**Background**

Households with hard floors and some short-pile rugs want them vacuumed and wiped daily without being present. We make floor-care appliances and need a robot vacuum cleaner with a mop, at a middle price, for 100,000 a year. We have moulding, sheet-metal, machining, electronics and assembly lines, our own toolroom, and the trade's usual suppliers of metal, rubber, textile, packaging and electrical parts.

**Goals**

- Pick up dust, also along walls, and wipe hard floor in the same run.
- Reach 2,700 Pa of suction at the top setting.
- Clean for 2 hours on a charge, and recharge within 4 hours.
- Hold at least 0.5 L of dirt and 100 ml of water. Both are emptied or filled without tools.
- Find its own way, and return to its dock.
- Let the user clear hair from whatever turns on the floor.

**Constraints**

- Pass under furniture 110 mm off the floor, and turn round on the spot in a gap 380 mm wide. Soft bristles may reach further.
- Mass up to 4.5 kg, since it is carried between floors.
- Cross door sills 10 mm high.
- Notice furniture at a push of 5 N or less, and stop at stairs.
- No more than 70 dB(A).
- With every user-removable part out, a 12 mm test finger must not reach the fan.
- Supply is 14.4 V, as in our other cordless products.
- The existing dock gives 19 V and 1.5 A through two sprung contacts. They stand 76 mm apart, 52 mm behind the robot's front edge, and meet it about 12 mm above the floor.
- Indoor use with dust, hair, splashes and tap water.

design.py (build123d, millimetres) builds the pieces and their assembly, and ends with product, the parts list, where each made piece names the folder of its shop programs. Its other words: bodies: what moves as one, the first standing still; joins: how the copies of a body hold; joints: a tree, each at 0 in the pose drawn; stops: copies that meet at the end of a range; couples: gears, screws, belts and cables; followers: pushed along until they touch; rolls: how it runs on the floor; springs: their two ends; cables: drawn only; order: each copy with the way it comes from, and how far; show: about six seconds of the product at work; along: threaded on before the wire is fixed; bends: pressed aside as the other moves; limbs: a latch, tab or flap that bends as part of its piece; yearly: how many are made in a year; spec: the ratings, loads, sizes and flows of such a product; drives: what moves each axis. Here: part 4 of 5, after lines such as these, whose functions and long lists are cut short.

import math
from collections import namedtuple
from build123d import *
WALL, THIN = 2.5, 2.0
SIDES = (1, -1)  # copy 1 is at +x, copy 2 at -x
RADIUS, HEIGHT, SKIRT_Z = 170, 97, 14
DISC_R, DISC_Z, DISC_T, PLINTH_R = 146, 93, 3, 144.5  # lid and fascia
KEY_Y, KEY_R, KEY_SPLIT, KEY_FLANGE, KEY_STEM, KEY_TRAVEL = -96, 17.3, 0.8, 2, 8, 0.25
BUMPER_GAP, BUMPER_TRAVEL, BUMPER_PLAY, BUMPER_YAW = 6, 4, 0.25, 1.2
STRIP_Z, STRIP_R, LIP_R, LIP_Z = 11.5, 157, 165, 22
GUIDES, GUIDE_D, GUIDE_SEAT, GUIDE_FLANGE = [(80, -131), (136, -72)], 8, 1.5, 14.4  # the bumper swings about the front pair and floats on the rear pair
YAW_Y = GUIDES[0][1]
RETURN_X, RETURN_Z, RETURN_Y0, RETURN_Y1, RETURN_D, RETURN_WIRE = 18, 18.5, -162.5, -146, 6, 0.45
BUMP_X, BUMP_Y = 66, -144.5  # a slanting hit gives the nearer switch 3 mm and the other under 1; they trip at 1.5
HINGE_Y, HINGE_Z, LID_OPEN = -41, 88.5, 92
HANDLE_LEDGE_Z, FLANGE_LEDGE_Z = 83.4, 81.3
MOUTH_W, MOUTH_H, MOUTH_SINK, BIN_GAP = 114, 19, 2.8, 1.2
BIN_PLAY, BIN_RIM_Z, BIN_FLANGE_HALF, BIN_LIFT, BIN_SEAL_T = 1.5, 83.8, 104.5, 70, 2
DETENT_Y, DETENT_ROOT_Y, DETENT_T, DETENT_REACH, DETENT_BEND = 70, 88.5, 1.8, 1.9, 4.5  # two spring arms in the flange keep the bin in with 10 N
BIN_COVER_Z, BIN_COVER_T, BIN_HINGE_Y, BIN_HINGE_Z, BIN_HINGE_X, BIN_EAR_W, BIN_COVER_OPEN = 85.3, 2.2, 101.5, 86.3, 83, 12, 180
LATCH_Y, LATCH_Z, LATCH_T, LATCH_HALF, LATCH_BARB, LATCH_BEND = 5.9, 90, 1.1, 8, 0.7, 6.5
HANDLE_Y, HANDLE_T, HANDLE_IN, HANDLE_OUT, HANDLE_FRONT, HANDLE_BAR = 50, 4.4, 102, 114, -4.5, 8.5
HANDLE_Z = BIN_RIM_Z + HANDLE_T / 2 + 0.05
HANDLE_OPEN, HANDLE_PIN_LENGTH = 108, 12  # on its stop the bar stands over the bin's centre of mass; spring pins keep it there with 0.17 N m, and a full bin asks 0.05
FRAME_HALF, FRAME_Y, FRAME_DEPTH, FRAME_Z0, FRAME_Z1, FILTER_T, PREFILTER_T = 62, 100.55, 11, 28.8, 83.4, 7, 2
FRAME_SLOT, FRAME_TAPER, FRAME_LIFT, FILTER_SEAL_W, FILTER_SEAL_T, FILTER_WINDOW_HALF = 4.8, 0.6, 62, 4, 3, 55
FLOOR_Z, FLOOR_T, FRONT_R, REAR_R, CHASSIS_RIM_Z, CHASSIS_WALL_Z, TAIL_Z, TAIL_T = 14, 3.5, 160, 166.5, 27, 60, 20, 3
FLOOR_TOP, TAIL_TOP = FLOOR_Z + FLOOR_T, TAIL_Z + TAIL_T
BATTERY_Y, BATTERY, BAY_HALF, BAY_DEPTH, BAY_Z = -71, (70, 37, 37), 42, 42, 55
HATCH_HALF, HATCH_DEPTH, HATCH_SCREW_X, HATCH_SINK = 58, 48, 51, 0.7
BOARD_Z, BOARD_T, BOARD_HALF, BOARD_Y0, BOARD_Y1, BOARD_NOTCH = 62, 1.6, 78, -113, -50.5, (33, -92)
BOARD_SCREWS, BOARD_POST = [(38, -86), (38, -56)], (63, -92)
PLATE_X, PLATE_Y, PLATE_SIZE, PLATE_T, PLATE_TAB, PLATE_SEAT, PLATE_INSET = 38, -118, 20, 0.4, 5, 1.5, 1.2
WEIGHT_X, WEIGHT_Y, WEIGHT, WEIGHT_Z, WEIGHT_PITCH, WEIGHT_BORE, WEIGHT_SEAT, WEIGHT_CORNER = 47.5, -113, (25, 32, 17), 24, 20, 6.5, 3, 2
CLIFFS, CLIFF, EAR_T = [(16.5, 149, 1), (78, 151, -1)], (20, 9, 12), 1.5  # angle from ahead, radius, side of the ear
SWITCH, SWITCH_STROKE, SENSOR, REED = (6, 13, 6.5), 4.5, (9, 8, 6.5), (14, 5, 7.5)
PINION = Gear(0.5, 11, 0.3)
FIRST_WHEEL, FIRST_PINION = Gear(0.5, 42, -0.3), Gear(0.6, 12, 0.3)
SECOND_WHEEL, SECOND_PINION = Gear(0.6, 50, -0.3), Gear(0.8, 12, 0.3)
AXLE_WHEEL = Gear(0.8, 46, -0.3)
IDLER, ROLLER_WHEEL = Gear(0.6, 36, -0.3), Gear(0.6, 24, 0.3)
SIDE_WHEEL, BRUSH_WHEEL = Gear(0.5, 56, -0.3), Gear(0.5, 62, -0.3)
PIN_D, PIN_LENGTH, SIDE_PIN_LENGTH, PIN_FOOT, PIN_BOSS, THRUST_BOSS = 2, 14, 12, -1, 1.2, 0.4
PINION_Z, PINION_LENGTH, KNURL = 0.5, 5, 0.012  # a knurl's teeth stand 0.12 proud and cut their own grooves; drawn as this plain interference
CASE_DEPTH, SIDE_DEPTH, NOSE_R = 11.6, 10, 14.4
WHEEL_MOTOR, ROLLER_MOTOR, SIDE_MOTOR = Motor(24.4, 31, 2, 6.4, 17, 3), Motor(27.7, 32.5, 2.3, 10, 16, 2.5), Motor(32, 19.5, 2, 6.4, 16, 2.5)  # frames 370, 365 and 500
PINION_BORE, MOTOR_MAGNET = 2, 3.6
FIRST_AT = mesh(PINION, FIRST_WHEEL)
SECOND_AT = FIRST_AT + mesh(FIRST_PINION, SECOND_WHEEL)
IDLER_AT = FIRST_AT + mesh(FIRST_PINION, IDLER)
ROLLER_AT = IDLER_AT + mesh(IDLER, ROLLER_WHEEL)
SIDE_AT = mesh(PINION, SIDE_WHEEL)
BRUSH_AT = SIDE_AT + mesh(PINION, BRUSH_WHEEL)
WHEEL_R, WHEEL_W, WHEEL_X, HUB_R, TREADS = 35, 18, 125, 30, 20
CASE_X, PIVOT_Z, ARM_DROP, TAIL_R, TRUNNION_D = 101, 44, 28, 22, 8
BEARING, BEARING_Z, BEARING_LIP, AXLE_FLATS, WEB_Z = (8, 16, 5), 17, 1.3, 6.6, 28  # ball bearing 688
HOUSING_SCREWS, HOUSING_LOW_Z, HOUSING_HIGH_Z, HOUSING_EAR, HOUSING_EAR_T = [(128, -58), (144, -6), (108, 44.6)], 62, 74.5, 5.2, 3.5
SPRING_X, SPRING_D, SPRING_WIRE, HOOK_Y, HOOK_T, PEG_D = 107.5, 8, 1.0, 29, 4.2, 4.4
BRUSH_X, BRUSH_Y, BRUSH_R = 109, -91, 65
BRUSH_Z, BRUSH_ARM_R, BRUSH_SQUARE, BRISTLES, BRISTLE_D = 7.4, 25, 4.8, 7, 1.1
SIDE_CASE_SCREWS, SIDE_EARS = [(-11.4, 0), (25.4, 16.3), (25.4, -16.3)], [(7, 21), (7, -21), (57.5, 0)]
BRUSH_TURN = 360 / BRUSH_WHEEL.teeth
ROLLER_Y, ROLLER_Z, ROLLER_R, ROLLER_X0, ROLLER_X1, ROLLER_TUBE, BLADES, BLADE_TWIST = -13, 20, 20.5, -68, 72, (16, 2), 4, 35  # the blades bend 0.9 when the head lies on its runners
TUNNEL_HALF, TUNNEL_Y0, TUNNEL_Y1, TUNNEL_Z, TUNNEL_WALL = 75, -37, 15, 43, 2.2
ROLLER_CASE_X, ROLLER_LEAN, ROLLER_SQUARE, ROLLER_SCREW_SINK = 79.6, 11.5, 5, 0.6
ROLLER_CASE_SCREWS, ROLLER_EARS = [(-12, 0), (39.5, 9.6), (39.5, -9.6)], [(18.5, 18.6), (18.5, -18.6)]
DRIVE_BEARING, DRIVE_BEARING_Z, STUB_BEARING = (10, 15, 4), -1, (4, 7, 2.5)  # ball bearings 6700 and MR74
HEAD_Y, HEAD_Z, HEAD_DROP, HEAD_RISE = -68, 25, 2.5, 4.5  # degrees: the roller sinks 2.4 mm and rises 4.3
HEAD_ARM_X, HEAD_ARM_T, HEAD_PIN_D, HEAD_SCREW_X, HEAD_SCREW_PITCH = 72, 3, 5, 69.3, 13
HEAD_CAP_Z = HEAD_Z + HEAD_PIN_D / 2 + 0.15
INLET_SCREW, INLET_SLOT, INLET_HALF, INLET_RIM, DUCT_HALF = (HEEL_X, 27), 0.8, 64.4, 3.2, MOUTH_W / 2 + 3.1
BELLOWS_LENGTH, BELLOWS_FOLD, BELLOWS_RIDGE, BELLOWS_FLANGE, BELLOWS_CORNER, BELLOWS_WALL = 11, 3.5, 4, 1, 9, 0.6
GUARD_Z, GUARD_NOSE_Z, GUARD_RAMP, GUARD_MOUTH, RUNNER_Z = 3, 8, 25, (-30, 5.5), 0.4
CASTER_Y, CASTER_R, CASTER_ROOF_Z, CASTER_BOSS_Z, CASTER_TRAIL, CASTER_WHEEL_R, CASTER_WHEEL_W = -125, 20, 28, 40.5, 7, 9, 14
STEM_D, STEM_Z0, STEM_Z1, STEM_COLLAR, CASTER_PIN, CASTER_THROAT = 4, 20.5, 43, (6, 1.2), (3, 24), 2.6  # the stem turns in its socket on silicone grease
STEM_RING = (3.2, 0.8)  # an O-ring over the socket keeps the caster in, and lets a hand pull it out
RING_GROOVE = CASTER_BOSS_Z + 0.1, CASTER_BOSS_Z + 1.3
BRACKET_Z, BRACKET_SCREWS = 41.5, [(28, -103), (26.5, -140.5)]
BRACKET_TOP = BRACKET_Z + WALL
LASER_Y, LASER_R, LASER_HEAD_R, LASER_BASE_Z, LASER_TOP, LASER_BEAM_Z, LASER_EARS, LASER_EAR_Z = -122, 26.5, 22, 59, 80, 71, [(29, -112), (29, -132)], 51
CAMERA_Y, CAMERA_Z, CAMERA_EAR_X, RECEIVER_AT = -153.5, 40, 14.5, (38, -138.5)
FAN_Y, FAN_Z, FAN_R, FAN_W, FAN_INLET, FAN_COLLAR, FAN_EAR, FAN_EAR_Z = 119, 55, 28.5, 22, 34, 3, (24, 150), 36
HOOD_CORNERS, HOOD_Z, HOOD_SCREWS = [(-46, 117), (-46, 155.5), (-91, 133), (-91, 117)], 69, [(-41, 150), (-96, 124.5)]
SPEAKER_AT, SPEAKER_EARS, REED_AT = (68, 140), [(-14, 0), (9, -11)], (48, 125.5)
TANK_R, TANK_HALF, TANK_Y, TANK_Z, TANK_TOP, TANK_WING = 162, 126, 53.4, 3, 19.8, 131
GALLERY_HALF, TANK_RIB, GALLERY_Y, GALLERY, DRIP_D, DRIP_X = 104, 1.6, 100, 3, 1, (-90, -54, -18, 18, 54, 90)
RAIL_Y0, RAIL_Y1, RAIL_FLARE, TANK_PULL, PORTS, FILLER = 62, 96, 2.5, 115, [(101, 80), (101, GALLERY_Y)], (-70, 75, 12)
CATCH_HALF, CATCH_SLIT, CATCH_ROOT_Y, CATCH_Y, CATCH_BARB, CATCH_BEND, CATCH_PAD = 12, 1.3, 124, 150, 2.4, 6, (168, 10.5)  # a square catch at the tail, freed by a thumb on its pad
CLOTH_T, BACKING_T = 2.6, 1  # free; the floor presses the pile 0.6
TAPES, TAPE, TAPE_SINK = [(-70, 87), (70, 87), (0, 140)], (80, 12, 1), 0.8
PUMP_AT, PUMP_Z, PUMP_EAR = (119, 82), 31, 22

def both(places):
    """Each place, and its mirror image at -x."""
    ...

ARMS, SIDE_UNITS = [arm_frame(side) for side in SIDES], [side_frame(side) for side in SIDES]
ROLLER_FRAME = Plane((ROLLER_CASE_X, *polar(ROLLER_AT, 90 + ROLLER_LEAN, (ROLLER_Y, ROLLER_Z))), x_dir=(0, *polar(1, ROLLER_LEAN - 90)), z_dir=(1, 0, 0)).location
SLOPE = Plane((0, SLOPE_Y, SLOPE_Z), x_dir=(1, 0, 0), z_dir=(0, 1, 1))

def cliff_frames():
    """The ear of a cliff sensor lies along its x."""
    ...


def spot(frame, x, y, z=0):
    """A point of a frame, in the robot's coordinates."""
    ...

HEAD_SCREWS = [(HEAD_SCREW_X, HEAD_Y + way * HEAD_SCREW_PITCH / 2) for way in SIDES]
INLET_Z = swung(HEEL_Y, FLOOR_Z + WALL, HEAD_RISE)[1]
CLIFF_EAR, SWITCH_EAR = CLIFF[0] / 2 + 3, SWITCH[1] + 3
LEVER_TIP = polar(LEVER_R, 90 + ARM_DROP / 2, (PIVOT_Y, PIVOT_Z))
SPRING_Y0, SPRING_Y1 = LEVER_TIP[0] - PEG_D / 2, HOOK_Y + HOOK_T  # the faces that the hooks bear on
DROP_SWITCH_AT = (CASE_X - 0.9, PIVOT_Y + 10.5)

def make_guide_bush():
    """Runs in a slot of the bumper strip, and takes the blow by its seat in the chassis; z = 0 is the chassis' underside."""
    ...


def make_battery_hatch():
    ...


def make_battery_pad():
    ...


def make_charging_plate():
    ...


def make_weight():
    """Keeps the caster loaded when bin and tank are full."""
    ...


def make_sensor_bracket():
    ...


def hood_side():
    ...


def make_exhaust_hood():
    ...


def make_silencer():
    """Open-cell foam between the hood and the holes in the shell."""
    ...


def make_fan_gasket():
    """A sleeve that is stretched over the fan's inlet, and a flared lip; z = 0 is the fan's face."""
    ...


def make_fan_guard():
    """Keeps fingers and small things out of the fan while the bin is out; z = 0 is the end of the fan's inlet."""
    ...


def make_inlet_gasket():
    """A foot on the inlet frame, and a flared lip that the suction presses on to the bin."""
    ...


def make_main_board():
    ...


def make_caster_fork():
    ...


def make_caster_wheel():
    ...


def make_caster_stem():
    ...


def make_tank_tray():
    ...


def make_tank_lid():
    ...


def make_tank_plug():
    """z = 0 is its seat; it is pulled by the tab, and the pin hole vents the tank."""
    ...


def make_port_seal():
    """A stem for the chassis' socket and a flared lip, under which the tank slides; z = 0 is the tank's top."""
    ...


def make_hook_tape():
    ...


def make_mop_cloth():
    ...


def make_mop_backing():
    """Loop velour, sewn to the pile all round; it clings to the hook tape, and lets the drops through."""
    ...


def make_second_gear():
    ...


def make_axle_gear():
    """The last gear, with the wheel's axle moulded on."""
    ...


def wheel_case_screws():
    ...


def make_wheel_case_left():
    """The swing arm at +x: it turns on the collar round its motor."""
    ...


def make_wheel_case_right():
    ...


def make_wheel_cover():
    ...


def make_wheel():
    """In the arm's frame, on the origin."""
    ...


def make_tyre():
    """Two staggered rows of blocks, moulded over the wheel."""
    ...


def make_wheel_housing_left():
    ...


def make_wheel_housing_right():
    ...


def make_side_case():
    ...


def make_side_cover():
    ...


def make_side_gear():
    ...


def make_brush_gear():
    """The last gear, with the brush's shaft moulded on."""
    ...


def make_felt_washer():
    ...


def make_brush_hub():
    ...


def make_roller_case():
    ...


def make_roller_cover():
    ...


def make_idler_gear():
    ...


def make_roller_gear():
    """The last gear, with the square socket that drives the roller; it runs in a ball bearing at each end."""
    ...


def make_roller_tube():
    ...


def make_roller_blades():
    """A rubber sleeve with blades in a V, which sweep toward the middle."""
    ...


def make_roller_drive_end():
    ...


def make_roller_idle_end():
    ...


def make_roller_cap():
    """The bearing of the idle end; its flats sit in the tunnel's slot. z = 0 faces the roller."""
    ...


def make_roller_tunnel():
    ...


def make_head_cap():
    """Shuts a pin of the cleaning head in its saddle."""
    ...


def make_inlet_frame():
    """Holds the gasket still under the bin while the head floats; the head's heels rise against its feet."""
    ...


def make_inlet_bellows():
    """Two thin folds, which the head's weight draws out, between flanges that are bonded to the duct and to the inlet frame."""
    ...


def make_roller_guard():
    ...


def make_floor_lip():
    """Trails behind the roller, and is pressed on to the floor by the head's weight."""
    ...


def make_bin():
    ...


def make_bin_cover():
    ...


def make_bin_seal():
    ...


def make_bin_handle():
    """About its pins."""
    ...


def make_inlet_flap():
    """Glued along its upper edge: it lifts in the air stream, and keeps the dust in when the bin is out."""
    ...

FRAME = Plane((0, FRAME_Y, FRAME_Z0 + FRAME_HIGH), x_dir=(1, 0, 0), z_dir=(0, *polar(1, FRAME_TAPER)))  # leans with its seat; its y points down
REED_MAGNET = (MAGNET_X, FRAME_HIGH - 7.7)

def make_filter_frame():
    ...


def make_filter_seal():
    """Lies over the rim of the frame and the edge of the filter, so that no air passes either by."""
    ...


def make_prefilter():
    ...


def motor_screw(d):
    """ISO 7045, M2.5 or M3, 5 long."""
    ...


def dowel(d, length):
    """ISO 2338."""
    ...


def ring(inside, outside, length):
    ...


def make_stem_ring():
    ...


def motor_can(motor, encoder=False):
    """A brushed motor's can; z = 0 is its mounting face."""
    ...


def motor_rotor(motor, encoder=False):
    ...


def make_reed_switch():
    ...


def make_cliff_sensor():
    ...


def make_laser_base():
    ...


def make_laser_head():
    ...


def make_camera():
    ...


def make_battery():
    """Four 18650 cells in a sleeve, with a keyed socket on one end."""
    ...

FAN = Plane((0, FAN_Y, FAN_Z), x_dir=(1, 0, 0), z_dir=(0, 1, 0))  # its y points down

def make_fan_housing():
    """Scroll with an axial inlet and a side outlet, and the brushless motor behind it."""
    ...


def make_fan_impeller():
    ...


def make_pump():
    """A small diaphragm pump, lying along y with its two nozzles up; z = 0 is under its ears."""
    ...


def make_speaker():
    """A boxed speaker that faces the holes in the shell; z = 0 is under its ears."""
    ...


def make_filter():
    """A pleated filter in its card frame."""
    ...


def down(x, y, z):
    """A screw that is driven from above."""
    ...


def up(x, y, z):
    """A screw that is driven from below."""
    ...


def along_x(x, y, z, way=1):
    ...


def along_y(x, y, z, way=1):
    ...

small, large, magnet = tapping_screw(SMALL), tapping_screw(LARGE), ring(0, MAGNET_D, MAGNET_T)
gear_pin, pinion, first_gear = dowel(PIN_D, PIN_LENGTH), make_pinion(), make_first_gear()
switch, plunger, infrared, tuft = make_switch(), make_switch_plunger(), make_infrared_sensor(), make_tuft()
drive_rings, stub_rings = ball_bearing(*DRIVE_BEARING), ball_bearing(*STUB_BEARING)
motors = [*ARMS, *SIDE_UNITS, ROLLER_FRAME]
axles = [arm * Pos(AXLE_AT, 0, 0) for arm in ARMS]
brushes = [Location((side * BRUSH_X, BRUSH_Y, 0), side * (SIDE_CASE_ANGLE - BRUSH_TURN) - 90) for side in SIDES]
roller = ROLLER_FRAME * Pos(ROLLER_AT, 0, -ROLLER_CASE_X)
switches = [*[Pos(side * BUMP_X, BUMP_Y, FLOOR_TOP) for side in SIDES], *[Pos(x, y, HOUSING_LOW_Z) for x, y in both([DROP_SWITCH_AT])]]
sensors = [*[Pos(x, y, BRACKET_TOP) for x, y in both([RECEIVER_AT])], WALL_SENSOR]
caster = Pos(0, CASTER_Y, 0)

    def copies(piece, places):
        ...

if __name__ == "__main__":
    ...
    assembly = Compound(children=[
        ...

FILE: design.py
        *copies(make_guide_bush(), [Pos(x, y, FLOOR_Z) for x, y in both(GUIDES)]),  # Guide bush
        *copies(small, [up(x, y, FLOOR_Z) for x, y in both(GUIDES)]),  # Guide screw
        *copies(ring(RETURN_D - 2 * RETURN_WIRE, RETURN_D, RETURN_Y1 - RETURN_Y0), [along_y(side * RETURN_X, RETURN_Y0, RETURN_Z) for side in SIDES]),  # Bumper spring
        *copies(switch, switches[:2]),  # Bump switch
        *copies(plunger, switches[:2]),  # Bump switch plunger
        *copies(switch, switches[2:]),  # Drop switch
        *copies(plunger, switches[2:]),  # Drop switch plunger
        *copies(small, [place * Pos(0, SWITCH_EAR, SWITCH[2]) for place in switches]),  # Switch screw
        ARMS[0] * make_wheel_case_left(),  # Left wheel case-1
        ARMS[1] * make_wheel_case_right(),  # Right wheel case-1
        *copies(make_wheel_cover(), ARMS),  # Wheel case cover
        *copies(small, [arm * Pos(x, y, CASE_DEPTH + THIN) for arm in ARMS for x, y in wheel_case_screws()]),  # Wheel case screw
        *copies(motor_can(WHEEL_MOTOR, encoder=True), [arm * Pos(0, 0, -THIN) for arm in ARMS]),  # Wheel motor
        *copies(motor_rotor(WHEEL_MOTOR, encoder=True), [arm * Pos(0, 0, -THIN) for arm in ARMS]),  # Wheel motor rotor
        *copies(motor_screw(WHEEL_MOTOR.thread), [arm * Pos(0, way * WHEEL_MOTOR.pitch / 2, 0) for arm in ARMS for way in SIDES]),  # Wheel motor screw, thread lock
        *copies(motor_screw(SIDE_MOTOR.thread), [frame * Pos(0, way * size.pitch / 2, 0) for frame, size in zip(motors[2:], (SIDE_MOTOR, SIDE_MOTOR, ROLLER_MOTOR)) for way in SIDES]),  # Motor screw, thread lock
        *copies(pinion, [motor * Pos(0, 0, PINION_Z) for motor in motors]),  # Pinion
        *copies(gear_pin, [*[arm * Pos(x, 0, PIN_FOOT) for arm in ARMS for x in (FIRST_AT, SECOND_AT)], *[ROLLER_FRAME * Pos(x, 0, PIN_FOOT) for x in (FIRST_AT, IDLER_AT)]]),  # Gear pin
        *copies(dowel(PIN_D, SIDE_PIN_LENGTH), [unit * Pos(SIDE_AT, 0, PIN_FOOT) for unit in SIDE_UNITS]),  # Side gear pin
        *copies(first_gear, [frame * Pos(FIRST_AT, 0, 0) for frame in (*ARMS, ROLLER_FRAME)]),  # First gear
        *copies(make_second_gear(), [arm * Pos(SECOND_AT, 0, 0) for arm in ARMS]),  # Second gear
        *copies(make_axle_gear(), axles),  # Axle gear
        *copies(ring(11, BEARING[1], BEARING[2]), [axle * Pos(0, 0, BEARING_Z) for axle in axles]),  # Wheel bearing outer ring
        *copies(ring(BEARING[0], 10.6, BEARING[2]), [axle * Pos(0, 0, BEARING_Z) for axle in axles]),  # Wheel bearing inner ring
        *copies(make_wheel(), axles),  # Wheel
        *copies(make_tyre(), axles),  # Tyre
        *copies(large, [axle * Pos(0, 0, WEB_Z + 2.2) for axle in axles]),  # Wheel screw
        Location() * make_wheel_housing_left(),  # Left wheel housing-1
        Location() * make_wheel_housing_right(),  # Right wheel housing-1
        *copies(large, [down(x, y, PIVOT_Z + HOUSING_EAR_T) for x, y in both(HOUSING_SCREWS)]),  # Wheel housing screw
        *copies(ring(SPRING_D - 2 * SPRING_WIRE, SPRING_D, SPRING_Y1 - SPRING_Y0), [along_y(side * SPRING_X, SPRING_Y0, LEVER_TIP[1]) for side in SIDES]),  # Wheel spring
        *copies(make_side_case(), SIDE_UNITS),  # Side gear case
        *copies(make_side_cover(), SIDE_UNITS),  # Side gear cover
        *copies(small, [unit * Pos(x, y, SIDE_DEPTH + THIN) for unit in SIDE_UNITS for x, y in SIDE_CASE_SCREWS]),  # Side case screw
        *copies(small, [down(*spot(unit, x, y, -THIN)) for unit in SIDE_UNITS for x, y in SIDE_EARS]),  # Side unit screw
        *copies(motor_can(SIDE_MOTOR), [unit * Pos(0, 0, -THIN) for unit in SIDE_UNITS]),  # Side motor
        *copies(motor_rotor(SIDE_MOTOR), [unit * Pos(0, 0, -THIN) for unit in SIDE_UNITS]),  # Side motor rotor
        *copies(make_side_gear(), [unit * Pos(SIDE_AT, 0, 0) for unit in SIDE_UNITS]),  # Side gear
        *copies(make_brush_gear(), [unit * Location((BRUSH_AT, 0, 0), side * BRUSH_TURN) for side, unit in zip(SIDES, SIDE_UNITS)]),  # Brush gear
        *copies(make_felt_washer(), [brush * Pos(0, 0, 11.1) for brush in brushes]),  # Felt washer
        *copies(make_brush_hub(), brushes),  # Brush hub
        *copies(tuft, [brush * Rot(0, 0, 120 * k) for brush in brushes for k in range(3)]),  # Bristle tuft
        *copies(small, [up(side * BRUSH_X, BRUSH_Y, BRUSH_Z - 2.4) for side in SIDES]),  # Brush screw
        Location() * make_roller_tunnel(),  # Roller tunnel-1
        *copies(make_head_cap(), [Pos(side * HEAD_SCREW_X, HEAD_Y, HEAD_CAP_Z) for side in SIDES]),  # Head pivot cap
        *copies(small, [down(x, y, HEAD_CAP_Z + THIN) for x, y in both(HEAD_SCREWS)]),  # Head pivot screw
        ROLLER_FRAME * make_roller_case(),  # Roller gear case-1
        ROLLER_FRAME * make_roller_cover(),  # Roller gear cover-1
        *copies(small, [ROLLER_FRAME * Pos(x, y, CASE_DEPTH + THIN - ROLLER_SCREW_SINK) for x, y in ROLLER_CASE_SCREWS]),  # Roller case screw
        *copies(small, [ROLLER_FRAME * Pos(x, y, 0) for x, y in ROLLER_EARS]),  # Roller drive screw
        ROLLER_FRAME * Pos(0, 0, -THIN) * motor_can(ROLLER_MOTOR),  # Roller motor-1
        ROLLER_FRAME * Pos(0, 0, -THIN) * motor_rotor(ROLLER_MOTOR),  # Roller motor rotor-1
        ROLLER_FRAME * Pos(IDLER_AT, 0, 0) * make_idler_gear(),  # Idler gear-1
        ROLLER_FRAME * Pos(ROLLER_AT, 0, 0) * make_roller_gear(),  # Roller gear-1
        ROLLER_FRAME * Pos(ROLLER_AT, 0, DRIVE_BEARING_Z) * drive_rings[0],  # Drive bearing outer ring-1
        ROLLER_FRAME * Pos(ROLLER_AT, 0, DRIVE_BEARING_Z) * drive_rings[1],  # Drive bearing inner ring-1
        ROLLER_FRAME * Pos(ROLLER_AT, 0, CASE_DEPTH) * stub_rings[0],  # Stub bearing outer ring-1
        ROLLER_FRAME * Pos(ROLLER_AT, 0, CASE_DEPTH) * stub_rings[1],  # Stub bearing inner ring-1
        roller * make_roller_tube(),  # Roller tube-1
        roller * Rot(0, 0, -ROLLER_LEAN) * make_roller_blades(),  # Roller blades-1
        roller * Pos(0, 0, ROLLER_X1) * make_roller_drive_end(),  # Roller drive end-1
        along_x(ROLLER_X0, ROLLER_Y, ROLLER_Z, -1) * make_roller_idle_end(),  # Roller idle end-1
        along_x(ROLLER_X0, ROLLER_Y, ROLLER_Z, -1) * dowel(3, 10),  # Roller pin-1
        along_x(-TUNNEL_HALF + 1.8, ROLLER_Y, ROLLER_Z, -1) * make_roller_cap(),  # Roller cap-1
        Location() * make_roller_guard(),  # Roller guard-1
        along_y(0, GUARD_MOUTH[1], 0, -1) * make_floor_lip(),  # Floor lip-1
        Location() * make_inlet_frame(),  # Inlet frame-1
        *copies(large, [down(x, y, INLET_Z + 3) for x, y in both([INLET_SCREW])]),  # Inlet screw
        SLOPE.location * Pos(0, 0, -MOUTH_SINK - THIN - BELLOWS_LENGTH) * make_inlet_bellows(),  # Inlet bellows-1
        SLOPE.location * Pos(0, 0, -MOUTH_SINK) * make_inlet_gasket(),  # Inlet gasket-1
        caster * make_caster_fork(),  # Caster fork-1
        caster * make_caster_stem(),  # Caster stem-1
        caster * Pos(0, 0, RING_GROOVE[0] + STEM_RING[1] / 2) * make_stem_ring(),  # Caster ring-1
        along_x(0, CASTER_Y + CASTER_TRAIL, CASTER_WHEEL_R) * make_caster_wheel(),  # Caster wheel-1
        along_x(-CASTER_PIN[1] / 2, CASTER_Y + CASTER_TRAIL, CASTER_WHEEL_R) * dowel(*CASTER_PIN),  # Caster pin-1
        Location() * make_bin(),  # Bin-1
        Location() * make_bin_cover(),  # Bin cover-1
        Pos(0, 0, BIN_COVER_Z - BIN_SEAL_T) * make_bin_seal(),  # Bin seal-1
        *copies(dowel(PIN_D, 10), [along_x(side * (BIN_HINGE_X - 4.8), BIN_HINGE_Y, BIN_HINGE_Z, side) for side in SIDES]),  # Bin cover pin
        Pos(0, HANDLE_Y, HANDLE_Z) * make_bin_handle(),  # Bin handle-1
        *copies(dowel(PIN_D, HANDLE_PIN_LENGTH), [along_x(side * (HANDLE_IN - 6.2), HANDLE_Y, HANDLE_Z, side) for side in SIDES]),  # Handle pin
        SLOPE.location * Pos(0, 0, BIN_GAP + THIN) * make_inlet_flap(),  # Inlet flap-1
        FRAME.location * make_filter_frame(),  # Filter frame-1
        FRAME.location * make_filter(),  # Filter-1
        FRAME.location * Pos(0, 0, -FILTER_SEAL_T) * make_filter_seal(),  # Filter seal-1
        FRAME.location * Pos(0, 0, -PREFILTER_T) * make_prefilter(),  # Prefilter-1
        FRAME.location * Pos(*REED_MAGNET, FILTER_T) * magnet,  # Bin magnet-1
        FAN.location * make_fan_housing(),  # Fan-1
        FAN.location * make_fan_impeller(),  # Fan impeller-1
        *copies(large, [down(x, y, FAN_EAR_Z + THIN) for x, y in both([FAN_EAR])]),  # Fan screw
        along_y(0, FAN_Y, FAN_Z, -1) * make_fan_gasket(),  # Fan gasket-1
        along_y(0, FAN_Y - FAN_COLLAR, FAN_Z, -1) * make_fan_guard(),  # Fan guard-1
        Location() * make_exhaust_hood(),  # Exhaust hood-1
        hood_side().location * make_silencer(),  # Silencer-1
        *copies(small, [down(x, y, TAIL_TOP + 8) for x, y in HOOD_SCREWS]),  # Hood screw
        Location() * make_tank_tray(),  # Tank tray-1
        Location() * make_tank_lid(),  # Tank lid-1
        Pos(*FILLER[:2], TANK_TOP - THIN) * make_tank_plug(),  # Tank plug-1
        Location() * make_mop_cloth(),  # Mop cloth-1
        Pos(0, 0, TANK_Z - BACKING_T) * make_mop_backing(),  # Mop backing-1
        *copies(make_hook_tape(), [Pos(x, y, TANK_Z + TAPE_SINK - TAPE[2]) for x, y in TAPES]),  # Hook tape
        *copies(make_port_seal(), [Pos(x, y, TANK_TOP) for x, y in PORTS]),  # Port seal
        Pos(*PUMP_AT, PUMP_Z) * make_pump(),  # Water pump-1
        *copies(small, [down(PUMP_AT[0], PUMP_AT[1] + way * PUMP_EAR, PUMP_Z + EAR_T) for way in SIDES]),  # Pump screw
        Pos(*SPEAKER_AT, TAIL_TOP + 6) * make_speaker(),  # Speaker-1
        *copies(small, [down(SPEAKER_AT[0] + x, SPEAKER_AT[1] + y, TAIL_TOP + 6 + EAR_T) for x, y in SPEAKER_EARS]),  # Speaker screw
        Pos(REED_AT[0], REED_AT[1] - REED[1] - 3, TAIL_TOP) * make_reed_switch(),  # Bin reed switch-1
        down(*REED_AT, TAIL_TOP + REED[2]) * small,  # Reed switch screw-1
        Pos(0, BATTERY_Y, FLOOR_Z + WALL) * make_battery(),  # Battery-1
        Pos(0, BATTERY_Y, FLOOR_Z + WALL + BATTERY[2]) * make_battery_pad(),  # Battery pad-1
        Pos(0, BATTERY_Y, FLOOR_Z) * make_battery_hatch(),  # Battery hatch-1
        *copies(small, [up(side * HATCH_SCREW_X, BATTERY_Y, FLOOR_Z + HATCH_SINK) for side in SIDES]),  # Hatch screw
        *copies(make_charging_plate(), [Pos(side * PLATE_X, PLATE_Y, FLOOR_Z - PLATE_SEAT) for side in SIDES]),  # Charging plate
        *copies(make_weight(), [Pos(side * WEIGHT_X, WEIGHT_Y, WEIGHT_Z) for side in SIDES]),  # Counterweight
        *copies(large, [down(side * WEIGHT_X, WEIGHT_Y + way * WEIGHT_PITCH / 2, WEIGHT_Z + WEIGHT_SEAT) for side in SIDES for way in SIDES]),  # Counterweight screw
        *copies(make_cliff_sensor(), cliff_frames()),  # Cliff sensor
        *copies(small, [frame * Pos(CLIFF_EAR, 0, CLIFF[2]) for frame in cliff_frames()]),  # Cliff sensor screw
        Location() * make_sensor_bracket(),  # Sensor bracket-1
        *copies(large, [down(x, y, BRACKET_TOP) for x, y in both(BRACKET_SCREWS)]),  # Bracket screw
        Location() * make_laser_base(),  # Laser scanner-1
        Pos(0, LASER_Y, 0) * make_laser_head(),  # Laser scanner head-1
        *copies(small, [down(x, y, LASER_EAR_Z + EAR_T) for x, y in both(LASER_EARS)]),  # Laser screw
        Location() * make_camera(),  # Camera-1
        *copies(small, [down(side * CAMERA_EAR_X, CAMERA_Y, BRACKET_TOP + SENSOR[2]) for side in SIDES]),  # Camera screw
        *copies(infrared, [place * Pos(0, -SENSOR[1] - 3, 0) for place in sensors[:2]]),  # Dock receiver
        sensors[2] * Pos(0, -SENSOR[1] - 3, 0) * infrared,  # Wall sensor-1
        *copies(small, [place * Pos(0, 0, SENSOR[2]) for place in sensors]),  # Sensor screw
        Pos(0, 0, BOARD_Z) * make_main_board(),  # Main board-1
        *copies(small, [down(x, y, BOARD_Z + BOARD_T) for x, y in both(BOARD_SCREWS)]),  # Main board screw
    ])


# The product

def made(name, material, finish, **more):
    return {name: {"folder": name.lower().replace(" ", "_"), "material": material, "finish": finish, **more}}


def unit(bought, **parts):
    """The parts of one bought unit: name = (finish, grams)."""
    return {name.replace("_", " "): {"bought": bought, "finish": finish, "grams": grams} for name, (finish, grams) in parts.items()}


def motor(name, size, bought, can_grams, rotor_grams):
    bought = f"{bought}, 2 x M{size.thread} at {size.pitch}, shaft {size.shaft} with a knurled end of {PINION_BORE}"
    tapped = [{"male": False, "d": size.thread, "pitch": {2.5: 0.45, 3: 0.5}[size.thread], "from": [0, way * size.pitch / 2, 0], "to": [0, way * size.pitch / 2, -4]} for way in SIDES]
    return {name: {"bought": bought, "finish": "zinc steel", "grams": can_grams, "threads": tapped}, f"{name} rotor": {"bought": bought, "finish": "steel", "grams": rotor_grams}}


def series(name, first, last=None):
    """Copies 1 to first, or first to last."""
    return [f"{name}-{k}" for k in (range(first, last + 1) if last else range(1, first + 1))]


def put(names, way=None, travel=40, **more):
    return {"put": [names] if isinstance(names, str) else names, **({"from": way, "travel": travel} if way else {}), **more}


def hinge(name, on, at, axis, **more):
    return {"name": name, "type": "hinge", "on": on, "moves": name, "at": list(at), "axis": axis, **more}


def slide(name, on, at, axis, travel, **more):
    return {"name": name, "type": "slide", "on": on, "moves": name, "at": list(at), "axis": axis, "range": travel, **more}


def geared(follows, drive, follower, driver, between):
    return {"follows": follows, "drive": drive, "ratio": -driver.teeth / follower.teeth, "between": between}


X, Y, UP, DOWN, BACK = [1, 0, 0], [0, 1, 0], [0, 0, 1], [0, 0, -1], [-1, 0, 0]
WHITE, BLACK, GREY, BLUE, NATURAL = "#f3f4f6 plastic", "#1b1b1d plastic", "#c3c7d1 plastic", "#27348b plastic", "#e9e6da plastic"
HANDS = [(1, 1, "left"), (2, -1, "right")]  # copy, side, name
SMALL_SCREWS = ["Key board", "Lid", "Guide", "Switch", "Wheel case", "Side case", "Side unit", "Brush", "Roller case", "Roller drive", "Head pivot", "Hood", "Pump", "Speaker", "Reed switch", "Hatch", "Cliff sensor", "Laser", "Camera", "Sensor", "Main board"]
LARGE_SCREWS = ["Shell", "Fascia", "Wheel", "Wheel housing", "Inlet", "Fan", "Counterweight", "Bracket"]

pieces = {
    **made("Chassis", "PC-ABS", "#d9dade plastic"), **made("Top shell", "PC-ABS", WHITE), **made("Fascia", "ABS", WHITE), **made("Lid", "ABS", WHITE), **made("Hinge bracket", "acetal (POM)", NATURAL),
    **made("Key", "PC", WHITE), **made("Light guide", "PC", "white plastic"), **made("Key board", "FR4", "green plastic"), **made("Main board", "FR4", "green plastic"),
    **made("Bumper", "PC-ABS", WHITE), **made("Laser window", "PC", "#0c0c0e plastic"), **made("Camera window", "PC", "#0c0c0e plastic"), **made("Bumper strip", "PC-ABS", WHITE), **made("Guide bush", "acetal (POM)", NATURAL),
    **made("Bumper spring", "spring steel", "steel"), **made("Wheel spring", "spring steel", "steel"),
    **made("Left wheel case", "PA6-GF30", BLACK), **made("Right wheel case", "PA6-GF30", BLACK), **made("Wheel case cover", "PA6-GF30", BLACK), **made("Left wheel housing", "PC-ABS", BLACK), **made("Right wheel housing", "PC-ABS", BLACK),
    **made("Pinion", "brass C360", "brass"), **made("First gear", "acetal (POM)", NATURAL), **made("Second gear", "PA6", NATURAL), **made("Axle gear", "acetal (POM)", NATURAL),
    **made("Wheel", "ABS", BLACK), **made("Tyre", "TPE", "black rubber"),
    **made("Side gear case", "PA6-GF30", BLUE), **made("Side gear cover", "PA6-GF30", BLUE), **made("Side gear", "PA6", NATURAL), **made("Brush gear", "acetal (POM)", NATURAL), **made("Felt washer", "felt", "grey felt"), **made("Brush hub", "PP", BLUE),
    **made("Roller tunnel", "ABS", "#77787e plastic"), **made("Roller gear case", "PA6-GF30", BLACK), **made("Roller gear cover", "PA6-GF30", BLACK), **made("Idler gear", "PA6", NATURAL), **made("Roller gear", "acetal (POM)", NATURAL),
    **made("Roller tube", "ABS", BLACK), **made("Roller blades", "rubber NR", BLUE), **made("Roller drive end", "ABS", BLACK), **made("Roller idle end", "ABS", BLACK), **made("Roller cap", "acetal (POM)", BLUE),
    **made("Roller guard", "ABS", BLUE), **made("Floor lip", "rubber NR", "black rubber"), **made("Inlet gasket", "TPE", "black rubber", flexible=True),
    **made("Head pivot cap", "acetal (POM)", NATURAL), **made("Inlet frame", "ABS", "#77787e plastic"), **made("Inlet bellows", "TPE", "black rubber", flexible=True), **made("Fan guard", "ABS", BLACK),
    **made("Caster fork", "PA6", BLACK), **made("Caster stem", "cold-heading steel C10C", "zinc steel"), **made("Caster wheel", "acetal (POM)", WHITE),
    **made("Bin", "PC", "clear"), **made("Bin cover", "PC", "clear"), **made("Bin seal", "foam", "black rubber"), **made("Bin handle", "ABS", GREY), **made("Inlet flap", "rubber NR", "grey rubber"),
    **made("Filter frame", "ABS", "#2c2c31 plastic"), **made("Filter seal", "foam", "black rubber"), **made("Prefilter", "foam", "black foam"), **made("Fan gasket", "silicone", "black rubber", flexible=True), **made("Exhaust hood", "ABS", "#d9dade plastic"), **made("Silencer", "foam", "black foam"),
    **made("Tank tray", "ABS", BLACK), **made("Tank lid", "ABS", BLACK), **made("Tank plug", "silicone", "grey rubber"), **made("Port seal", "silicone", "grey rubber", flexible=True), **made("Mop cloth", "fabric", "#b9b8b0 fabric"), **made("Mop backing", "fabric", "#8d8e92 fabric"),
    **made("Battery pad", "foam", "black foam"), **made("Battery hatch", "ABS", "#d9dade plastic"), **made("Charging plate", "brass C260", "nickel", set=True), **made("Counterweight", "sintered steel", "blackened steel"), **made("Sensor bracket", "ABS", BLACK),
    **{f"{name} screw": {"bought": "TAPPING 2.2x6.5"} for name in SMALL_SCREWS},
    **{f"{name} screw": {"bought": "TAPPING 2.9x9.5"} for name in LARGE_SCREWS},
    **{name: {"bought": size} for name, size in {
        "Wheel motor screw, thread lock": "ISO7045 M3x5", "Motor screw, thread lock": "ISO7045 M2.5x5", "Gear pin": "ISO2338 2x14", "Side gear pin": "ISO2338 2x12", "Hinge pin": "ISO2338 3x16", "Caster pin": "ISO2338 3x24",
        "Caster ring": "ORING 3.2x0.8", "Wheel bearing outer ring": "BEARING 688", "Wheel bearing inner ring": "BEARING 688", "Bin magnet": "MAGNET 10x2", "Lid magnet": "MAGNET 10x2"}.items()},
    **{name: {"bought": f"knurled pin {size}, hardened", "material": "stainless steel 420", "finish": "steel"} for name, size in {"Bin cover pin": "2 x 10", "Roller pin": "3 x 10"}.items()},
    "Handle pin": {"bought": "coiled spring pin ISO 8751 2 x 12, light duty", "material": "stainless spring steel 301", "finish": "steel", "grams": 0.15},
    "Hook tape": {"bought": "self-adhesive hook tape 80 x 12", "material": "fabric", "finish": "black fabric", "grams": 0.4},
    **unit("sealed ball bearing 6700-2RS, 10 x 15 x 4", Drive_bearing_outer_ring=("steel", 1.2), Drive_bearing_inner_ring=("steel", 0.7)),
    **unit("sealed ball bearing MR74-2RS, 4 x 7 x 2.5", Stub_bearing_outer_ring=("steel", 0.2), Stub_bearing_inner_ring=("steel", 0.1)),
    **motor("Wheel motor", WHEEL_MOTOR, "brushed DC motor 370, 14.4 V 6 W 5600 rpm, with suppression capacitors and magnetic encoder", 42, 18),
    **motor("Side motor", SIDE_MOTOR, "brushed DC motor 500, 14.4 V 1.5 W 5600 rpm, with suppression capacitors", 32, 14),
    **motor("Roller motor", ROLLER_MOTOR, "brushed DC motor 365, 14.4 V 10 W 8000 rpm, with suppression capacitors", 50, 22),
    **unit("brushless fan motor unit 14.4 V 25 W 26000 rpm 2700 Pa, with scroll, driver and speed encoder", Fan=(BLACK, 150), Fan_impeller=(NATURAL, 35)),
    **unit("laser scanner 5 V 1.5 W, with motor and encoder", Laser_scanner=(BLACK, 110), Laser_scanner_head=("#3a3d44 plastic", 60)),
    **unit("microswitch 30 V 0.1 A, plunger with return spring, trips at 1.5 mm", Bump_switch=(BLACK, 1.5), Bump_switch_plunger=("red plastic", 0.1), Drop_switch=(BLACK, 1.5), Drop_switch_plunger=("red plastic", 0.1)),
    **unit("tact switch 6 x 6 x 5, 1.6 N", Key_switch=(BLACK, 0.25), Key_switch_button=(BLACK, 0.05)),
    **unit("USB camera module 5 V, wide angle", Camera=(BLACK, 8)),
    **unit("infrared cliff sensor 3.3 V", Cliff_sensor=("#201418 plastic", 4)),
    **unit("infrared receiver 38 kHz 3.3 V", Dock_receiver=(BLACK, 1.5)),
    **unit("infrared distance sensor 3.3 V", Wall_sensor=(BLACK, 1.5)),
    **unit("reed switch in a housing", Bin_reed_switch=(BLACK, 1.5)),
    **unit("diaphragm water pump 14.4 V 2 W", Water_pump=("#8b8d92 plastic", 38)),
    **unit("boxed speaker 8 ohm 1 W", Speaker=(BLACK, 16)),
    **unit("lithium-ion battery pack 4S1P 14.4 V 3.2 Ah, with protection board and thermistor", Battery=("#1f5fbf plastic", 220)),
    **unit("pleated air filter E11, 120 x 50 x 7", Filter=("white paper", 12)),
    "Bristle tuft": {"bought": "nylon bristle tuft, 0.2 filaments", "material": "PA6", "finish": "#e6e6e2 plastic", "grams": 0.3, "flexible": True},
}

bodies = {
    "frame": [],
    "bumper": ["Bumper-1", "Laser window-1", "Camera window-1", "Bumper strip-1"],
    "lid": ["Lid-1", "Hinge bracket-1", *series("Lid screw", 6), *series("Hinge pin", 2), "Lid magnet-1"],
    "bin": ["Bin-1", *series("Bin cover pin", 2), *series("Handle pin", 2), "Inlet flap-1"],
    "filter": ["Filter frame-1", "Filter-1", "Filter seal-1", "Prefilter-1", "Bin magnet-1"],
    "bin cover": ["Bin cover-1", "Bin seal-1"],
    "bin handle": ["Bin handle-1"],
    "caster swivel": ["Caster fork-1", "Caster stem-1", "Caster ring-1", "Caster pin-1"],
    "caster wheel": ["Caster wheel-1"],
    "tank": ["Tank tray-1", "Tank lid-1", "Tank plug-1", *series("Hook tape", 3)],
    "mop": ["Mop cloth-1", "Mop backing-1"],
    "head": [
        "Roller tunnel-1", "Roller guard-1", "Floor lip-1", "Roller cap-1", "Roller gear case-1", "Roller gear cover-1", "Roller motor-1", "Drive bearing outer ring-1", "Stub bearing outer ring-1",
        *series("Roller case screw", 3), *series("Roller drive screw", 2), *series("Gear pin", 5, 6), *series("Motor screw, thread lock", 5, 6)],
    "roller": ["Roller gear-1", "Drive bearing inner ring-1", "Stub bearing inner ring-1", "Roller tube-1", "Roller blades-1", "Roller drive end-1", "Roller idle end-1", "Roller pin-1"],
    "roller idler": ["Idler gear-1"],
    "roller first gear": ["First gear-3"],
    "roller rotor": ["Roller motor rotor-1", "Pinion-5"],
    "fan": ["Fan impeller-1"],
    "laser head": ["Laser scanner head-1"],
}

joints = [
    # A hit on the flank swings the bumper about the front guide of the other side
    {"name": "bumper", "type": "turn-slide", "on": "frame", "moves": "bumper", "at": [0, YAW_Y, LIP_Z], "axis": Y, "about": UP,
     "range": {"slide": [0, BUMPER_TRAVEL], "turn": [-BUMPER_YAW, BUMPER_YAW]}, "after": {"bumper.slide": BUMPER_TRAVEL / 2}},
    hinge("lid", "frame", (0, HINGE_Y, HINGE_Z), X, range=[0, LID_OPEN], holds_by="hand"),  # right open, it stands past centre on its stop
    slide("bin", "frame", (0, HANDLE_Y, HANDLE_Z), UP, [0, BIN_LIFT], comes_out=True, holds_by="hand", after={"lid": LID_OPEN}),  # it is lifted by its handle, and drops back into the well when let go
    hinge("bin handle", "bin", (0, HANDLE_Y, HANDLE_Z), BACK, range=[0, HANDLE_OPEN], holds_by=["Handle pin-1", "Bin handle-1"], after={"lid": LID_OPEN}),
    hinge("bin cover", "bin", (0, BIN_HINGE_Y, BIN_HINGE_Z), BACK, range=[0, BIN_COVER_OPEN], holds_by="hand", after={"lid": LID_OPEN, "bin": BIN_LIFT, "bin latch": LATCH_BEND}),
    slide("filter", "bin", (0, FRAME_Y, FRAME_Z0), UP, [0, FRAME_LIFT], comes_out=True, holds_by=["Filter seal-1", "Bin-1"], after={"lid": LID_OPEN, "bin": BIN_LIFT}),
    hinge("caster swivel", "frame", (0, CASTER_Y, CASTER_ROOF_Z), UP),
    hinge("caster wheel", "caster swivel", (0, CASTER_Y + CASTER_TRAIL, CASTER_WHEEL_R), X),
    slide("tank", "frame", (0, RAIL_Y0, TANK_TOP), Y, [0, TANK_PULL], comes_out=True, after={"tank catch": CATCH_BEND}),
    slide("mop", "tank", (0, GALLERY_Y, TANK_Z), DOWN, [0, 10], loose=True),  # it clings to the hook tape, and is peeled off for washing
    hinge("head", "frame", (0, HEAD_Y, HEAD_Z), X, range=[-HEAD_DROP, HEAD_RISE], lifted=True, holds_by="load"),  # its weight keeps it on the floor, which it follows
    hinge("roller", "head", (0, ROLLER_Y, ROLLER_Z), X),  # it sweeps backward along the floor, over the lip and up the duct
    *[hinge(f"roller {name}", "head", spot(ROLLER_FRAME, x, 0), X) for name, x in (("idler", IDLER_AT), ("first gear", FIRST_AT), ("rotor", 0))],
    hinge("fan", "frame", (0, FAN_Y, FAN_Z), Y),
    hinge("laser head", "frame", (0, LASER_Y, LASER_BASE_Z), UP),
]
couples = [
    geared("roller idler", "roller", IDLER, ROLLER_WHEEL, ["Idler gear-1", "Roller gear-1"]),
    geared("roller first gear", "roller idler", FIRST_PINION, IDLER, ["First gear-3", "Idler gear-1"]),
    geared("roller rotor", "roller first gear", PINION, FIRST_WHEEL, ["Pinion-5", "First gear-3"]),
]
drives = [
    {"joint": "roller", "by": ["Roller motor-1", "Roller motor rotor-1"], "rated": 0.06, "peak": 0.2, "speed": 6000},
    {"joint": "fan", "by": ["Fan-1", "Fan impeller-1"], "rated": 0.007, "peak": 0.014, "speed": 156000},
    {"joint": "laser head", "by": ["Laser scanner-1", "Laser scanner head-1"], "rated": 0.002, "peak": 0.006, "speed": 1800},
]
stops = [
    *[{"joint": "bumper.slide", "at": travel, "between": ["Bumper strip-1", "Guide bush-1"]} for travel in (0, BUMPER_TRAVEL)],
    {"joint": "head", "at": -HEAD_DROP, "between": ["Roller tunnel-1", "Chassis-1"]},
    {"joint": "head", "at": HEAD_RISE, "between": ["Roller tunnel-1", "Inlet frame-1"]},
    {"joint": "tank", "at": 0, "between": ["Tank lid-1", "Chassis-1"]},
    {"joint": "lid", "at": 0, "between": ["Lid-1", "Top shell-1"]},
    {"joint": "lid", "at": LID_OPEN, "between": ["Hinge bracket-1", "Fascia-1"]},
    {"joint": "bin", "at": 0, "between": ["Bin-1", "Top shell-1"]},
    {"joint": "filter", "at": 0, "between": ["Filter frame-1", "Bin-1"]},
    *[{"joint": "bin handle", "at": angle, "between": ["Bin handle-1", "Bin-1"]} for angle in (0, HANDLE_OPEN)],
    {"joint": "bin cover", "at": BIN_COVER_OPEN, "between": ["Bin cover-1", "Filter frame-1"]},
]
joins = [
    ["Laser window-1", "Bumper-1", "glue"], ["Camera window-1", "Bumper-1", "glue"], ["Bumper strip-1", "Bumper-1", "weld"],
    ["Roller blades-1", "Roller tube-1", "glue"], ["Roller drive end-1", "Roller tube-1", "glue"], ["Roller idle end-1", "Roller tube-1", "glue"], ["Roller pin-1", "Roller idle end-1", "press"],
    ["Pinion-5", "Roller motor rotor-1", "press"], ["Drive bearing outer ring-1", "Roller gear case-1", "press"], ["Stub bearing outer ring-1", "Roller gear cover-1", "press"],
    ["Roller guard-1", "Roller tunnel-1", "snap"], ["Floor lip-1", "Roller guard-1", "glue"], ["Inlet gasket-1", "Inlet frame-1", "glue"], ["Inlet bellows-1", "Inlet frame-1", "glue"],
    ["Caster stem-1", "Caster fork-1", "press"], ["Caster pin-1", "Caster fork-1", "snap"], ["Lid magnet-1", "Lid-1", "glue"], ["Lid magnet-2", "Top shell-1", "glue"],
    ["Bin seal-1", "Bin cover-1", "glue"], ["Inlet flap-1", "Bin-1", "glue"], ["Bin magnet-1", "Filter frame-1", "glue"],
    ["Filter-1", "Filter frame-1", "glue"], ["Filter seal-1", "Filter frame-1", "glue"], ["Prefilter-1", "Filter seal-1", "press"],
    ["Fan gasket-1", "Fan-1", "press"], ["Fan guard-1", "Fan-1", "glue"], ["Silencer-1", "Exhaust hood-1", "glue"], ["Battery pad-1", "Battery-1", "glue"],
    ["Tank lid-1", "Tank tray-1", "weld"], ["Tank plug-1", "Tank lid-1", "press"],
    *[[tape, "Tank tray-1", "glue"] for tape in series("Hook tape", 3)], ["Mop cloth-1", "Mop backing-1", "sew"],
]
limbs = [
    {"name": "bin latch", "of": "Bin cover-1", "box": [[-LATCH_HALF - 1, LATCH_Y - 2, FLANGE_LEDGE_Z - 4], [LATCH_HALF + 1, LATCH_Y + LATCH_T + 0.4, LATCH_Z - 0.1]], "at": [0, LATCH_Y + LATCH_T / 2, LATCH_Z], "axis": X, "range": [0, LATCH_BEND]},
    {"name": "tank catch", "of": "Tank lid-1", "box": [[-CATCH_HALF - 0.6, CATCH_ROOT_Y + 0.1, TANK_Z], [CATCH_HALF + 0.6, RADIUS, TAIL_TOP]], "at": [0, CATCH_ROOT_Y, TANK_TOP - THIN / 2], "axis": BACK, "range": [0, CATCH_BEND]},
]
followers, springs, groups = [], [], []

for k, side, hand in HANDS:
    arm, wheel, brush, case, housing = f"{hand} arm", f"{hand} wheel", f"{hand} brush", f"{hand.title()} wheel case-1", f"{hand.title()} wheel housing-1"
    out, inward, spin, key = [side, 0, 0], [-side, 0, 0], [0, 0, -side], ("dock key", "start key")[k - 1]
    case_screws, pins, motor_screws = series("Wheel case screw", 4 * k - 3, 4 * k), series("Gear pin", 2 * k - 1, 2 * k), series("Wheel motor screw, thread lock", 2 * k - 1, 2 * k)
    tufts = series("Bristle tuft", 3 * k - 2, 3 * k)
    bodies |= {
        arm: [case, f"Wheel case cover-{k}", f"Wheel motor-{k}", f"Wheel bearing outer ring-{k}", *case_screws, *pins, *motor_screws],
        wheel: [f"{name}-{k}" for name in ("Axle gear", "Wheel bearing inner ring", "Wheel", "Tyre", "Wheel screw")],
        f"{wheel} second gear": [f"Second gear-{k}"],
        f"{wheel} first gear": [f"First gear-{k}"],
        f"{wheel} rotor": [f"Wheel motor rotor-{k}", f"Pinion-{k}"],
        brush: [f"Brush gear-{k}", f"Brush hub-{k}", f"Brush screw-{k}", f"Felt washer-{k}", *tufts],
        f"{brush} gear": [f"Side gear-{k}"],
        f"{brush} rotor": [f"Side motor rotor-{k}", f"Pinion-{k + 2}"],
        f"{hand} bump switch": [f"Bump switch plunger-{k}"],
        f"{hand} drop switch": [f"Drop switch plunger-{k}"],
        key: [f"Key-{k}", f"Key switch button-{k}"],
    }
    joints += [
        hinge(arm, "frame", spot(ARMS[k - 1], 0, 0), X, range=[-ARM_DROP, 0], lifted=True),
        hinge(wheel, arm, (side * WHEEL_X, 0, WHEEL_R), X),
        *[hinge(f"{wheel} {name}", arm, spot(ARMS[k - 1], x, 0), X) for name, x in (("second gear", SECOND_AT), ("first gear", FIRST_AT), ("rotor", 0))],
        *[hinge(f"{brush}{name}", "frame", spot(SIDE_UNITS[k - 1], x, 0, 5), spin) for name, x in (("", BRUSH_AT), (" gear", SIDE_AT), (" rotor", 0))],
        slide(f"{hand} bump switch", "frame", (side * BUMP_X, BUMP_Y, FLOOR_TOP + 3), Y, [0, SWITCH_STROKE - 0.3]),
        slide(f"{hand} drop switch", "frame", (side * DROP_SWITCH_AT[0], DROP_SWITCH_AT[1], HOUSING_LOW_Z + 3), Y, [0, SWITCH_STROKE - 0.3]),
        slide(key, "frame", (0, KEY_Y + side * KEY_STEM, DISC_Z), DOWN, [0, KEY_TRAVEL], holds_by=[f"Key switch button-{k}", f"Key switch-{k}"]),
    ]
    couples += [
        geared(f"{wheel} second gear", wheel, SECOND_PINION, AXLE_WHEEL, [f"Second gear-{k}", f"Axle gear-{k}"]),
        geared(f"{wheel} first gear", f"{wheel} second gear", FIRST_PINION, SECOND_WHEEL, [f"First gear-{k}", f"Second gear-{k}"]),
        geared(f"{wheel} rotor", f"{wheel} first gear", PINION, FIRST_WHEEL, [f"Pinion-{k}", f"First gear-{k}"]),
        geared(f"{brush} gear", brush, PINION, BRUSH_WHEEL, [f"Side gear-{k}", f"Brush gear-{k}"]),
        geared(f"{brush} rotor", f"{brush} gear", PINION, SIDE_WHEEL, [f"Pinion-{k + 2}", f"Side gear-{k}"]),
    ]
    drives += [
        {"joint": wheel, "by": [f"Wheel motor-{k}", f"Wheel motor rotor-{k}"], "rated": 0.2, "peak": 0.5, "speed": 492},
        {"joint": brush, "by": [f"Side motor-{k}", f"Side motor rotor-{k}"], "rated": 0.03, "peak": 0.08, "speed": 1080},
    ]
    stops += [{"joint": arm, "at": angle, "between": [case, housing]} for angle in (0, -ARM_DROP)]
    x0, x1 = sorted(side * x for x in (BIN_FLANGE_HALF - DETENT_T - 1, BIN_FLANGE_HALF + DETENT_REACH + 1))
    limbs += [{"name": f"{hand} bin detent", "of": "Bin-1", "box": [[x0, DETENT_Y - 0.7, FLANGE_LEDGE_Z - 1], [x1, DETENT_ROOT_Y - 1, BIN_RIM_Z + 3]],
               "at": [side * (BIN_FLANGE_HALF - DETENT_T / 2), DETENT_ROOT_Y - 0.9, BIN_RIM_Z], "axis": spin, "range": [0, DETENT_BEND]}]
    followers += [
        {"joint": f"{hand} bin detent", "between": ["Bin-1", "Top shell-1"], "toward": -1},
        {"joint": f"{hand} bump switch", "between": [f"Bump switch plunger-{k}", "Bumper strip-1"], "toward": -1},
        {"joint": f"{hand} drop switch", "between": [f"Drop switch plunger-{k}", case], "toward": -1},
    ]
    springs += [
        {"copy": f"Wheel spring-{k}", "from": [arm, [side * SPRING_X, SPRING_Y0, LEVER_TIP[1]]], "to": ["frame", [side * SPRING_X, SPRING_Y1, LEVER_TIP[1]]]},
        {"copy": f"Bumper spring-{k}", "from": ["bumper", [side * RETURN_X, RETURN_Y0, RETURN_Z]], "to": ["frame", [side * RETURN_X, RETURN_Y1, RETURN_Z]]},
    ]
    joins += [
        [f"Pinion-{k}", f"Wheel motor rotor-{k}", "press"], [f"Pinion-{k + 2}", f"Side motor rotor-{k}", "press"],
        [f"Wheel bearing outer ring-{k}", f"Wheel case cover-{k}", "press"], [f"Tyre-{k}", f"Wheel-{k}", "overmould"], *[[f"Brush hub-{k}", tuft, "overmould"] for tuft in tufts],
        [f"Hinge pin-{k}", "Hinge bracket-1", "press"], [f"Handle pin-{k}", "Bin-1", "press"], [f"Bin cover pin-{k}", "Bin-1", "press"], [f"Light guide-{k}", "Fascia-1", "glue"], [f"Key switch-{k}", "Key board-1", "solder"],
        [f"Port seal-{k}", "Chassis-1", "press"],
        [f"Charging plate-{k}", "Chassis-1", "stake"],  # its two tabs are bent over
    ]
    groups += [
        {"group": f"{hand} tyred wheel", "steps": [put(f"Wheel-{k}"), put(f"Tyre-{k}", out)]},
        {"group": f"{hand} bearing cover", "steps": [put(f"Wheel case cover-{k}"), put([f"Wheel bearing outer ring-{k}", f"Wheel bearing inner ring-{k}"], inward)]},
        {"group": f"{hand} wheel arm", "steps": [
            put(case), put(pins, out), put([f"Wheel motor-{k}", f"Wheel motor rotor-{k}"], inward), put(motor_screws, out), put(f"Pinion-{k}", out), put(f"Axle gear-{k}", out), put(f"First gear-{k}", out), put(f"Second gear-{k}", out),
            put(f"@{hand} bearing cover", out), put(case_screws, out), put(f"@{hand} tyred wheel", out), put(f"Wheel screw-{k}", out)]},
        {"group": f"{hand} side gearbox", "steps": [
            put(f"Side gear case-{k}"), put(f"Side gear pin-{k}", DOWN), put([f"Side motor-{k}", f"Side motor rotor-{k}"], UP), put(series("Motor screw, thread lock", 2 * k - 1, 2 * k), DOWN), put(f"Pinion-{k + 2}", DOWN),
            put(f"Side gear-{k}", DOWN), put(f"Brush gear-{k}", DOWN), put(f"Side gear cover-{k}", DOWN), put(series("Side case screw", 3 * k - 2, 3 * k), DOWN)]},
        {"group": f"{hand} side brush", "steps": [put(tufts), put(f"Brush hub-{k}", UP)]},
    ]

AHEAD = [0, -1, 0]
order = [
    *groups,
    {"group": "caster roller", "steps": [put("Caster wheel-1"), put("Caster pin-1", X)]},
    {"group": "caster", "steps": [put("Caster fork-1"), put("Caster stem-1", UP), put("Caster ring-1", UP), put("@caster roller", DOWN)]},
    {"group": "roller bearing cover", "steps": [put("Roller gear cover-1"), put(["Stub bearing outer ring-1", "Stub bearing inner ring-1"], BACK)]},
    {"group": "roller drive", "steps": [
        put("Roller gear case-1"), put(["Drive bearing outer ring-1", "Drive bearing inner ring-1"], X), put(series("Gear pin", 5, 6), X), put(["Roller motor-1", "Roller motor rotor-1"], BACK), put(series("Motor screw, thread lock", 5, 6), X), put("Pinion-5", X), put("First gear-3", X), put("Roller gear-1", X),
        put("Idler gear-1", X), put("@roller bearing cover", X), put(series("Roller case screw", 3), X)]},
    {"group": "roller brush", "steps": [put("Roller tube-1"), put("Roller blades-1", X, 150), put("Roller drive end-1", X), put("Roller idle end-1", BACK), put("Roller pin-1", BACK), put("Roller cap-1", BACK)]},
    {"group": "roller unit", "steps": [put("Roller tunnel-1"), put("@roller brush", DOWN), put("@roller drive", X, 50), put(series("Roller drive screw", 2), X)]},
    {"group": "guard", "steps": [put("Roller guard-1"), put("Floor lip-1", DOWN)]},
    {"group": "inlet", "steps": [put("Inlet frame-1"), put("Inlet bellows-1", list(-SLOPE.z_dir)), put("Inlet gasket-1", UP)]},
    {"group": "fan unit", "steps": [put(["Fan-1", "Fan impeller-1"]), put("Fan guard-1", AHEAD), put("Fan gasket-1", AHEAD)]},
    {"group": "hood", "steps": [put("Exhaust hood-1"), put("Silencer-1", Y)]},
    {"group": "lid unit", "steps": [put("Lid-1"), put("Hinge bracket-1", DOWN), put(series("Lid screw", 6), DOWN), put("Hinge pin-1", X), put("Hinge pin-2", BACK), put("Lid magnet-1", DOWN)]},
    {"group": "key board unit", "steps": [put("Key board-1"), *[put([f"Key switch-{k}", f"Key switch button-{k}"], UP) for k in (1, 2)]]},
    {"group": "fascia unit", "steps": [put("Fascia-1"), put(series("Key", 2), DOWN), put(series("Light guide", 2), DOWN), put("@key board unit", DOWN), put(series("Key board screw", 4), DOWN)]},
    {"group": "bumper unit", "steps": [put("Bumper-1"), put("Laser window-1", Y, 170), put("Camera window-1", Y, 170), put("Bumper strip-1", DOWN)]},
    {"group": "mop", "steps": [put("Mop cloth-1"), put("Mop backing-1", UP)]},
    {"group": "tank", "steps": [put("Tank tray-1"), put("Tank lid-1", UP), put("Tank plug-1", UP), put(series("Hook tape", 3), DOWN), put("@mop", DOWN)]},
    {"group": "filter unit", "steps": [put("Filter frame-1"), put("Bin magnet-1", AHEAD), put("Filter-1", AHEAD), put("Filter seal-1", AHEAD), put("Prefilter-1", AHEAD)]},
    {"group": "sealed cover", "steps": [put("Bin cover-1"), put("Bin seal-1", DOWN)]},
    {"group": "bin unit", "steps": [
        put("Bin-1"), put("Inlet flap-1", UP, 60), put("@filter unit", UP, 70), put("@sealed cover", UP), put("Bin cover pin-1", X), put("Bin cover pin-2", BACK), put("Bin handle-1", UP), put("Handle pin-1", X), put("Handle pin-2", BACK)]},
    {"group": "top", "steps": [put("Top shell-1"), put("Lid magnet-2", DOWN), put("@bin unit", UP, 80), put("@lid unit", UP), put("@fascia unit", UP), put(series("Fascia screw", 4), DOWN)]},
    put("Chassis-1"),
    put(series("Charging plate", 2), DOWN), put(series("Port seal", 2), DOWN), put("@caster", DOWN),
    put(series("Cliff sensor", 4), UP, 80), put(series("Cliff sensor screw", 4), UP, 80),
    *[put([f"Bump switch-{k}", f"Bump switch plunger-{k}"], UP, 80) for k in (1, 2)], put(series("Switch screw", 2), UP, 80),
    put(series("Counterweight", 2), UP, 80), put(series("Counterweight screw", 4), UP, 80),
    put("@fan unit", UP, 80), put(series("Fan screw", 2), UP, 80), put("@hood", UP, 80), put(series("Hood screw", 2), UP, 80),
    put(["Water pump-1", "Speaker-1", "Bin reed switch-1"], UP, 80), put([*series("Pump screw", 2), *series("Speaker screw", 2), "Reed switch screw-1"], UP, 80),
    put("@roller unit", UP, 90), put(series("Head pivot cap", 2), UP, 80), put(series("Head pivot screw", 4), UP, 80), put("@inlet", UP, 80), put(series("Inlet screw", 2), UP, 80),
    *[put(f"@{hand} wheel arm", UP, 90) for _, _, hand in HANDS], put(["Left wheel housing-1", "Right wheel housing-1"], UP, 60), put(series("Wheel housing screw", 6), UP, 60), put(series("Wheel spring", 2), UP),
    *[put([f"Drop switch-{k}", f"Drop switch plunger-{k}"], UP) for k in (1, 2)], put(series("Switch screw", 3, 4), UP),
    *[put(f"@{hand} side gearbox", UP, 90) for _, _, hand in HANDS], put(series("Side unit screw", 6), UP, 60),
    put("Sensor bracket-1", UP, 60), put(series("Bracket screw", 4), UP, 60), put("Camera-1", UP, 60), put(series("Camera screw", 2), UP, 60), put([*series("Dock receiver", 2), "Wall sensor-1"], UP, 60), put(series("Sensor screw", 3), UP, 60),
    put(["Laser scanner-1", "Laser scanner head-1"], UP, 60), put(series("Laser screw", 4), UP, 60), put("Main board-1", UP), put(series("Main board screw", 4), UP),
    put("@top", UP, 90), put(series("Shell screw", 6), DOWN, 80),
    put(series("Bumper spring", 2), AHEAD), put("@bumper unit", AHEAD, 180), put(series("Guide bush", 4), DOWN), put(series("Guide screw", 4), DOWN),
    {"group": "pack", "steps": [put("Battery-1"), put("Battery pad-1", UP)]}, put("@pack", DOWN, 60), put("Battery hatch-1", DOWN), put(series("Hatch screw", 2), DOWN),
    put("@guard", DOWN), put(series("Felt washer", 2), DOWN), *[put(f"@{hand} side brush", DOWN) for _, _, hand in HANDS], put(series("Brush screw", 2), DOWN), put("@tank", Y, 130),
]


def lead(d, colour, first, last, points, ends_on="frame"):
    """A wire or tube through points, which leaves the first along first and enters the last along last."""
    points = [Vector(point) for point in points]
    ways = [Vector(first), *[(c - b).normalized() + (b - a).normalized() for a, b, c in zip(points, points[1:], points[2:])], Vector(last)]
    on = ["frame"] * (len(points) - 1) + [ends_on]
    return {"d": d, "finish": f"{colour} rubber", "through": [[body, list(point), list(way.normalized())] for body, point, way in zip(on, points, ways)]}
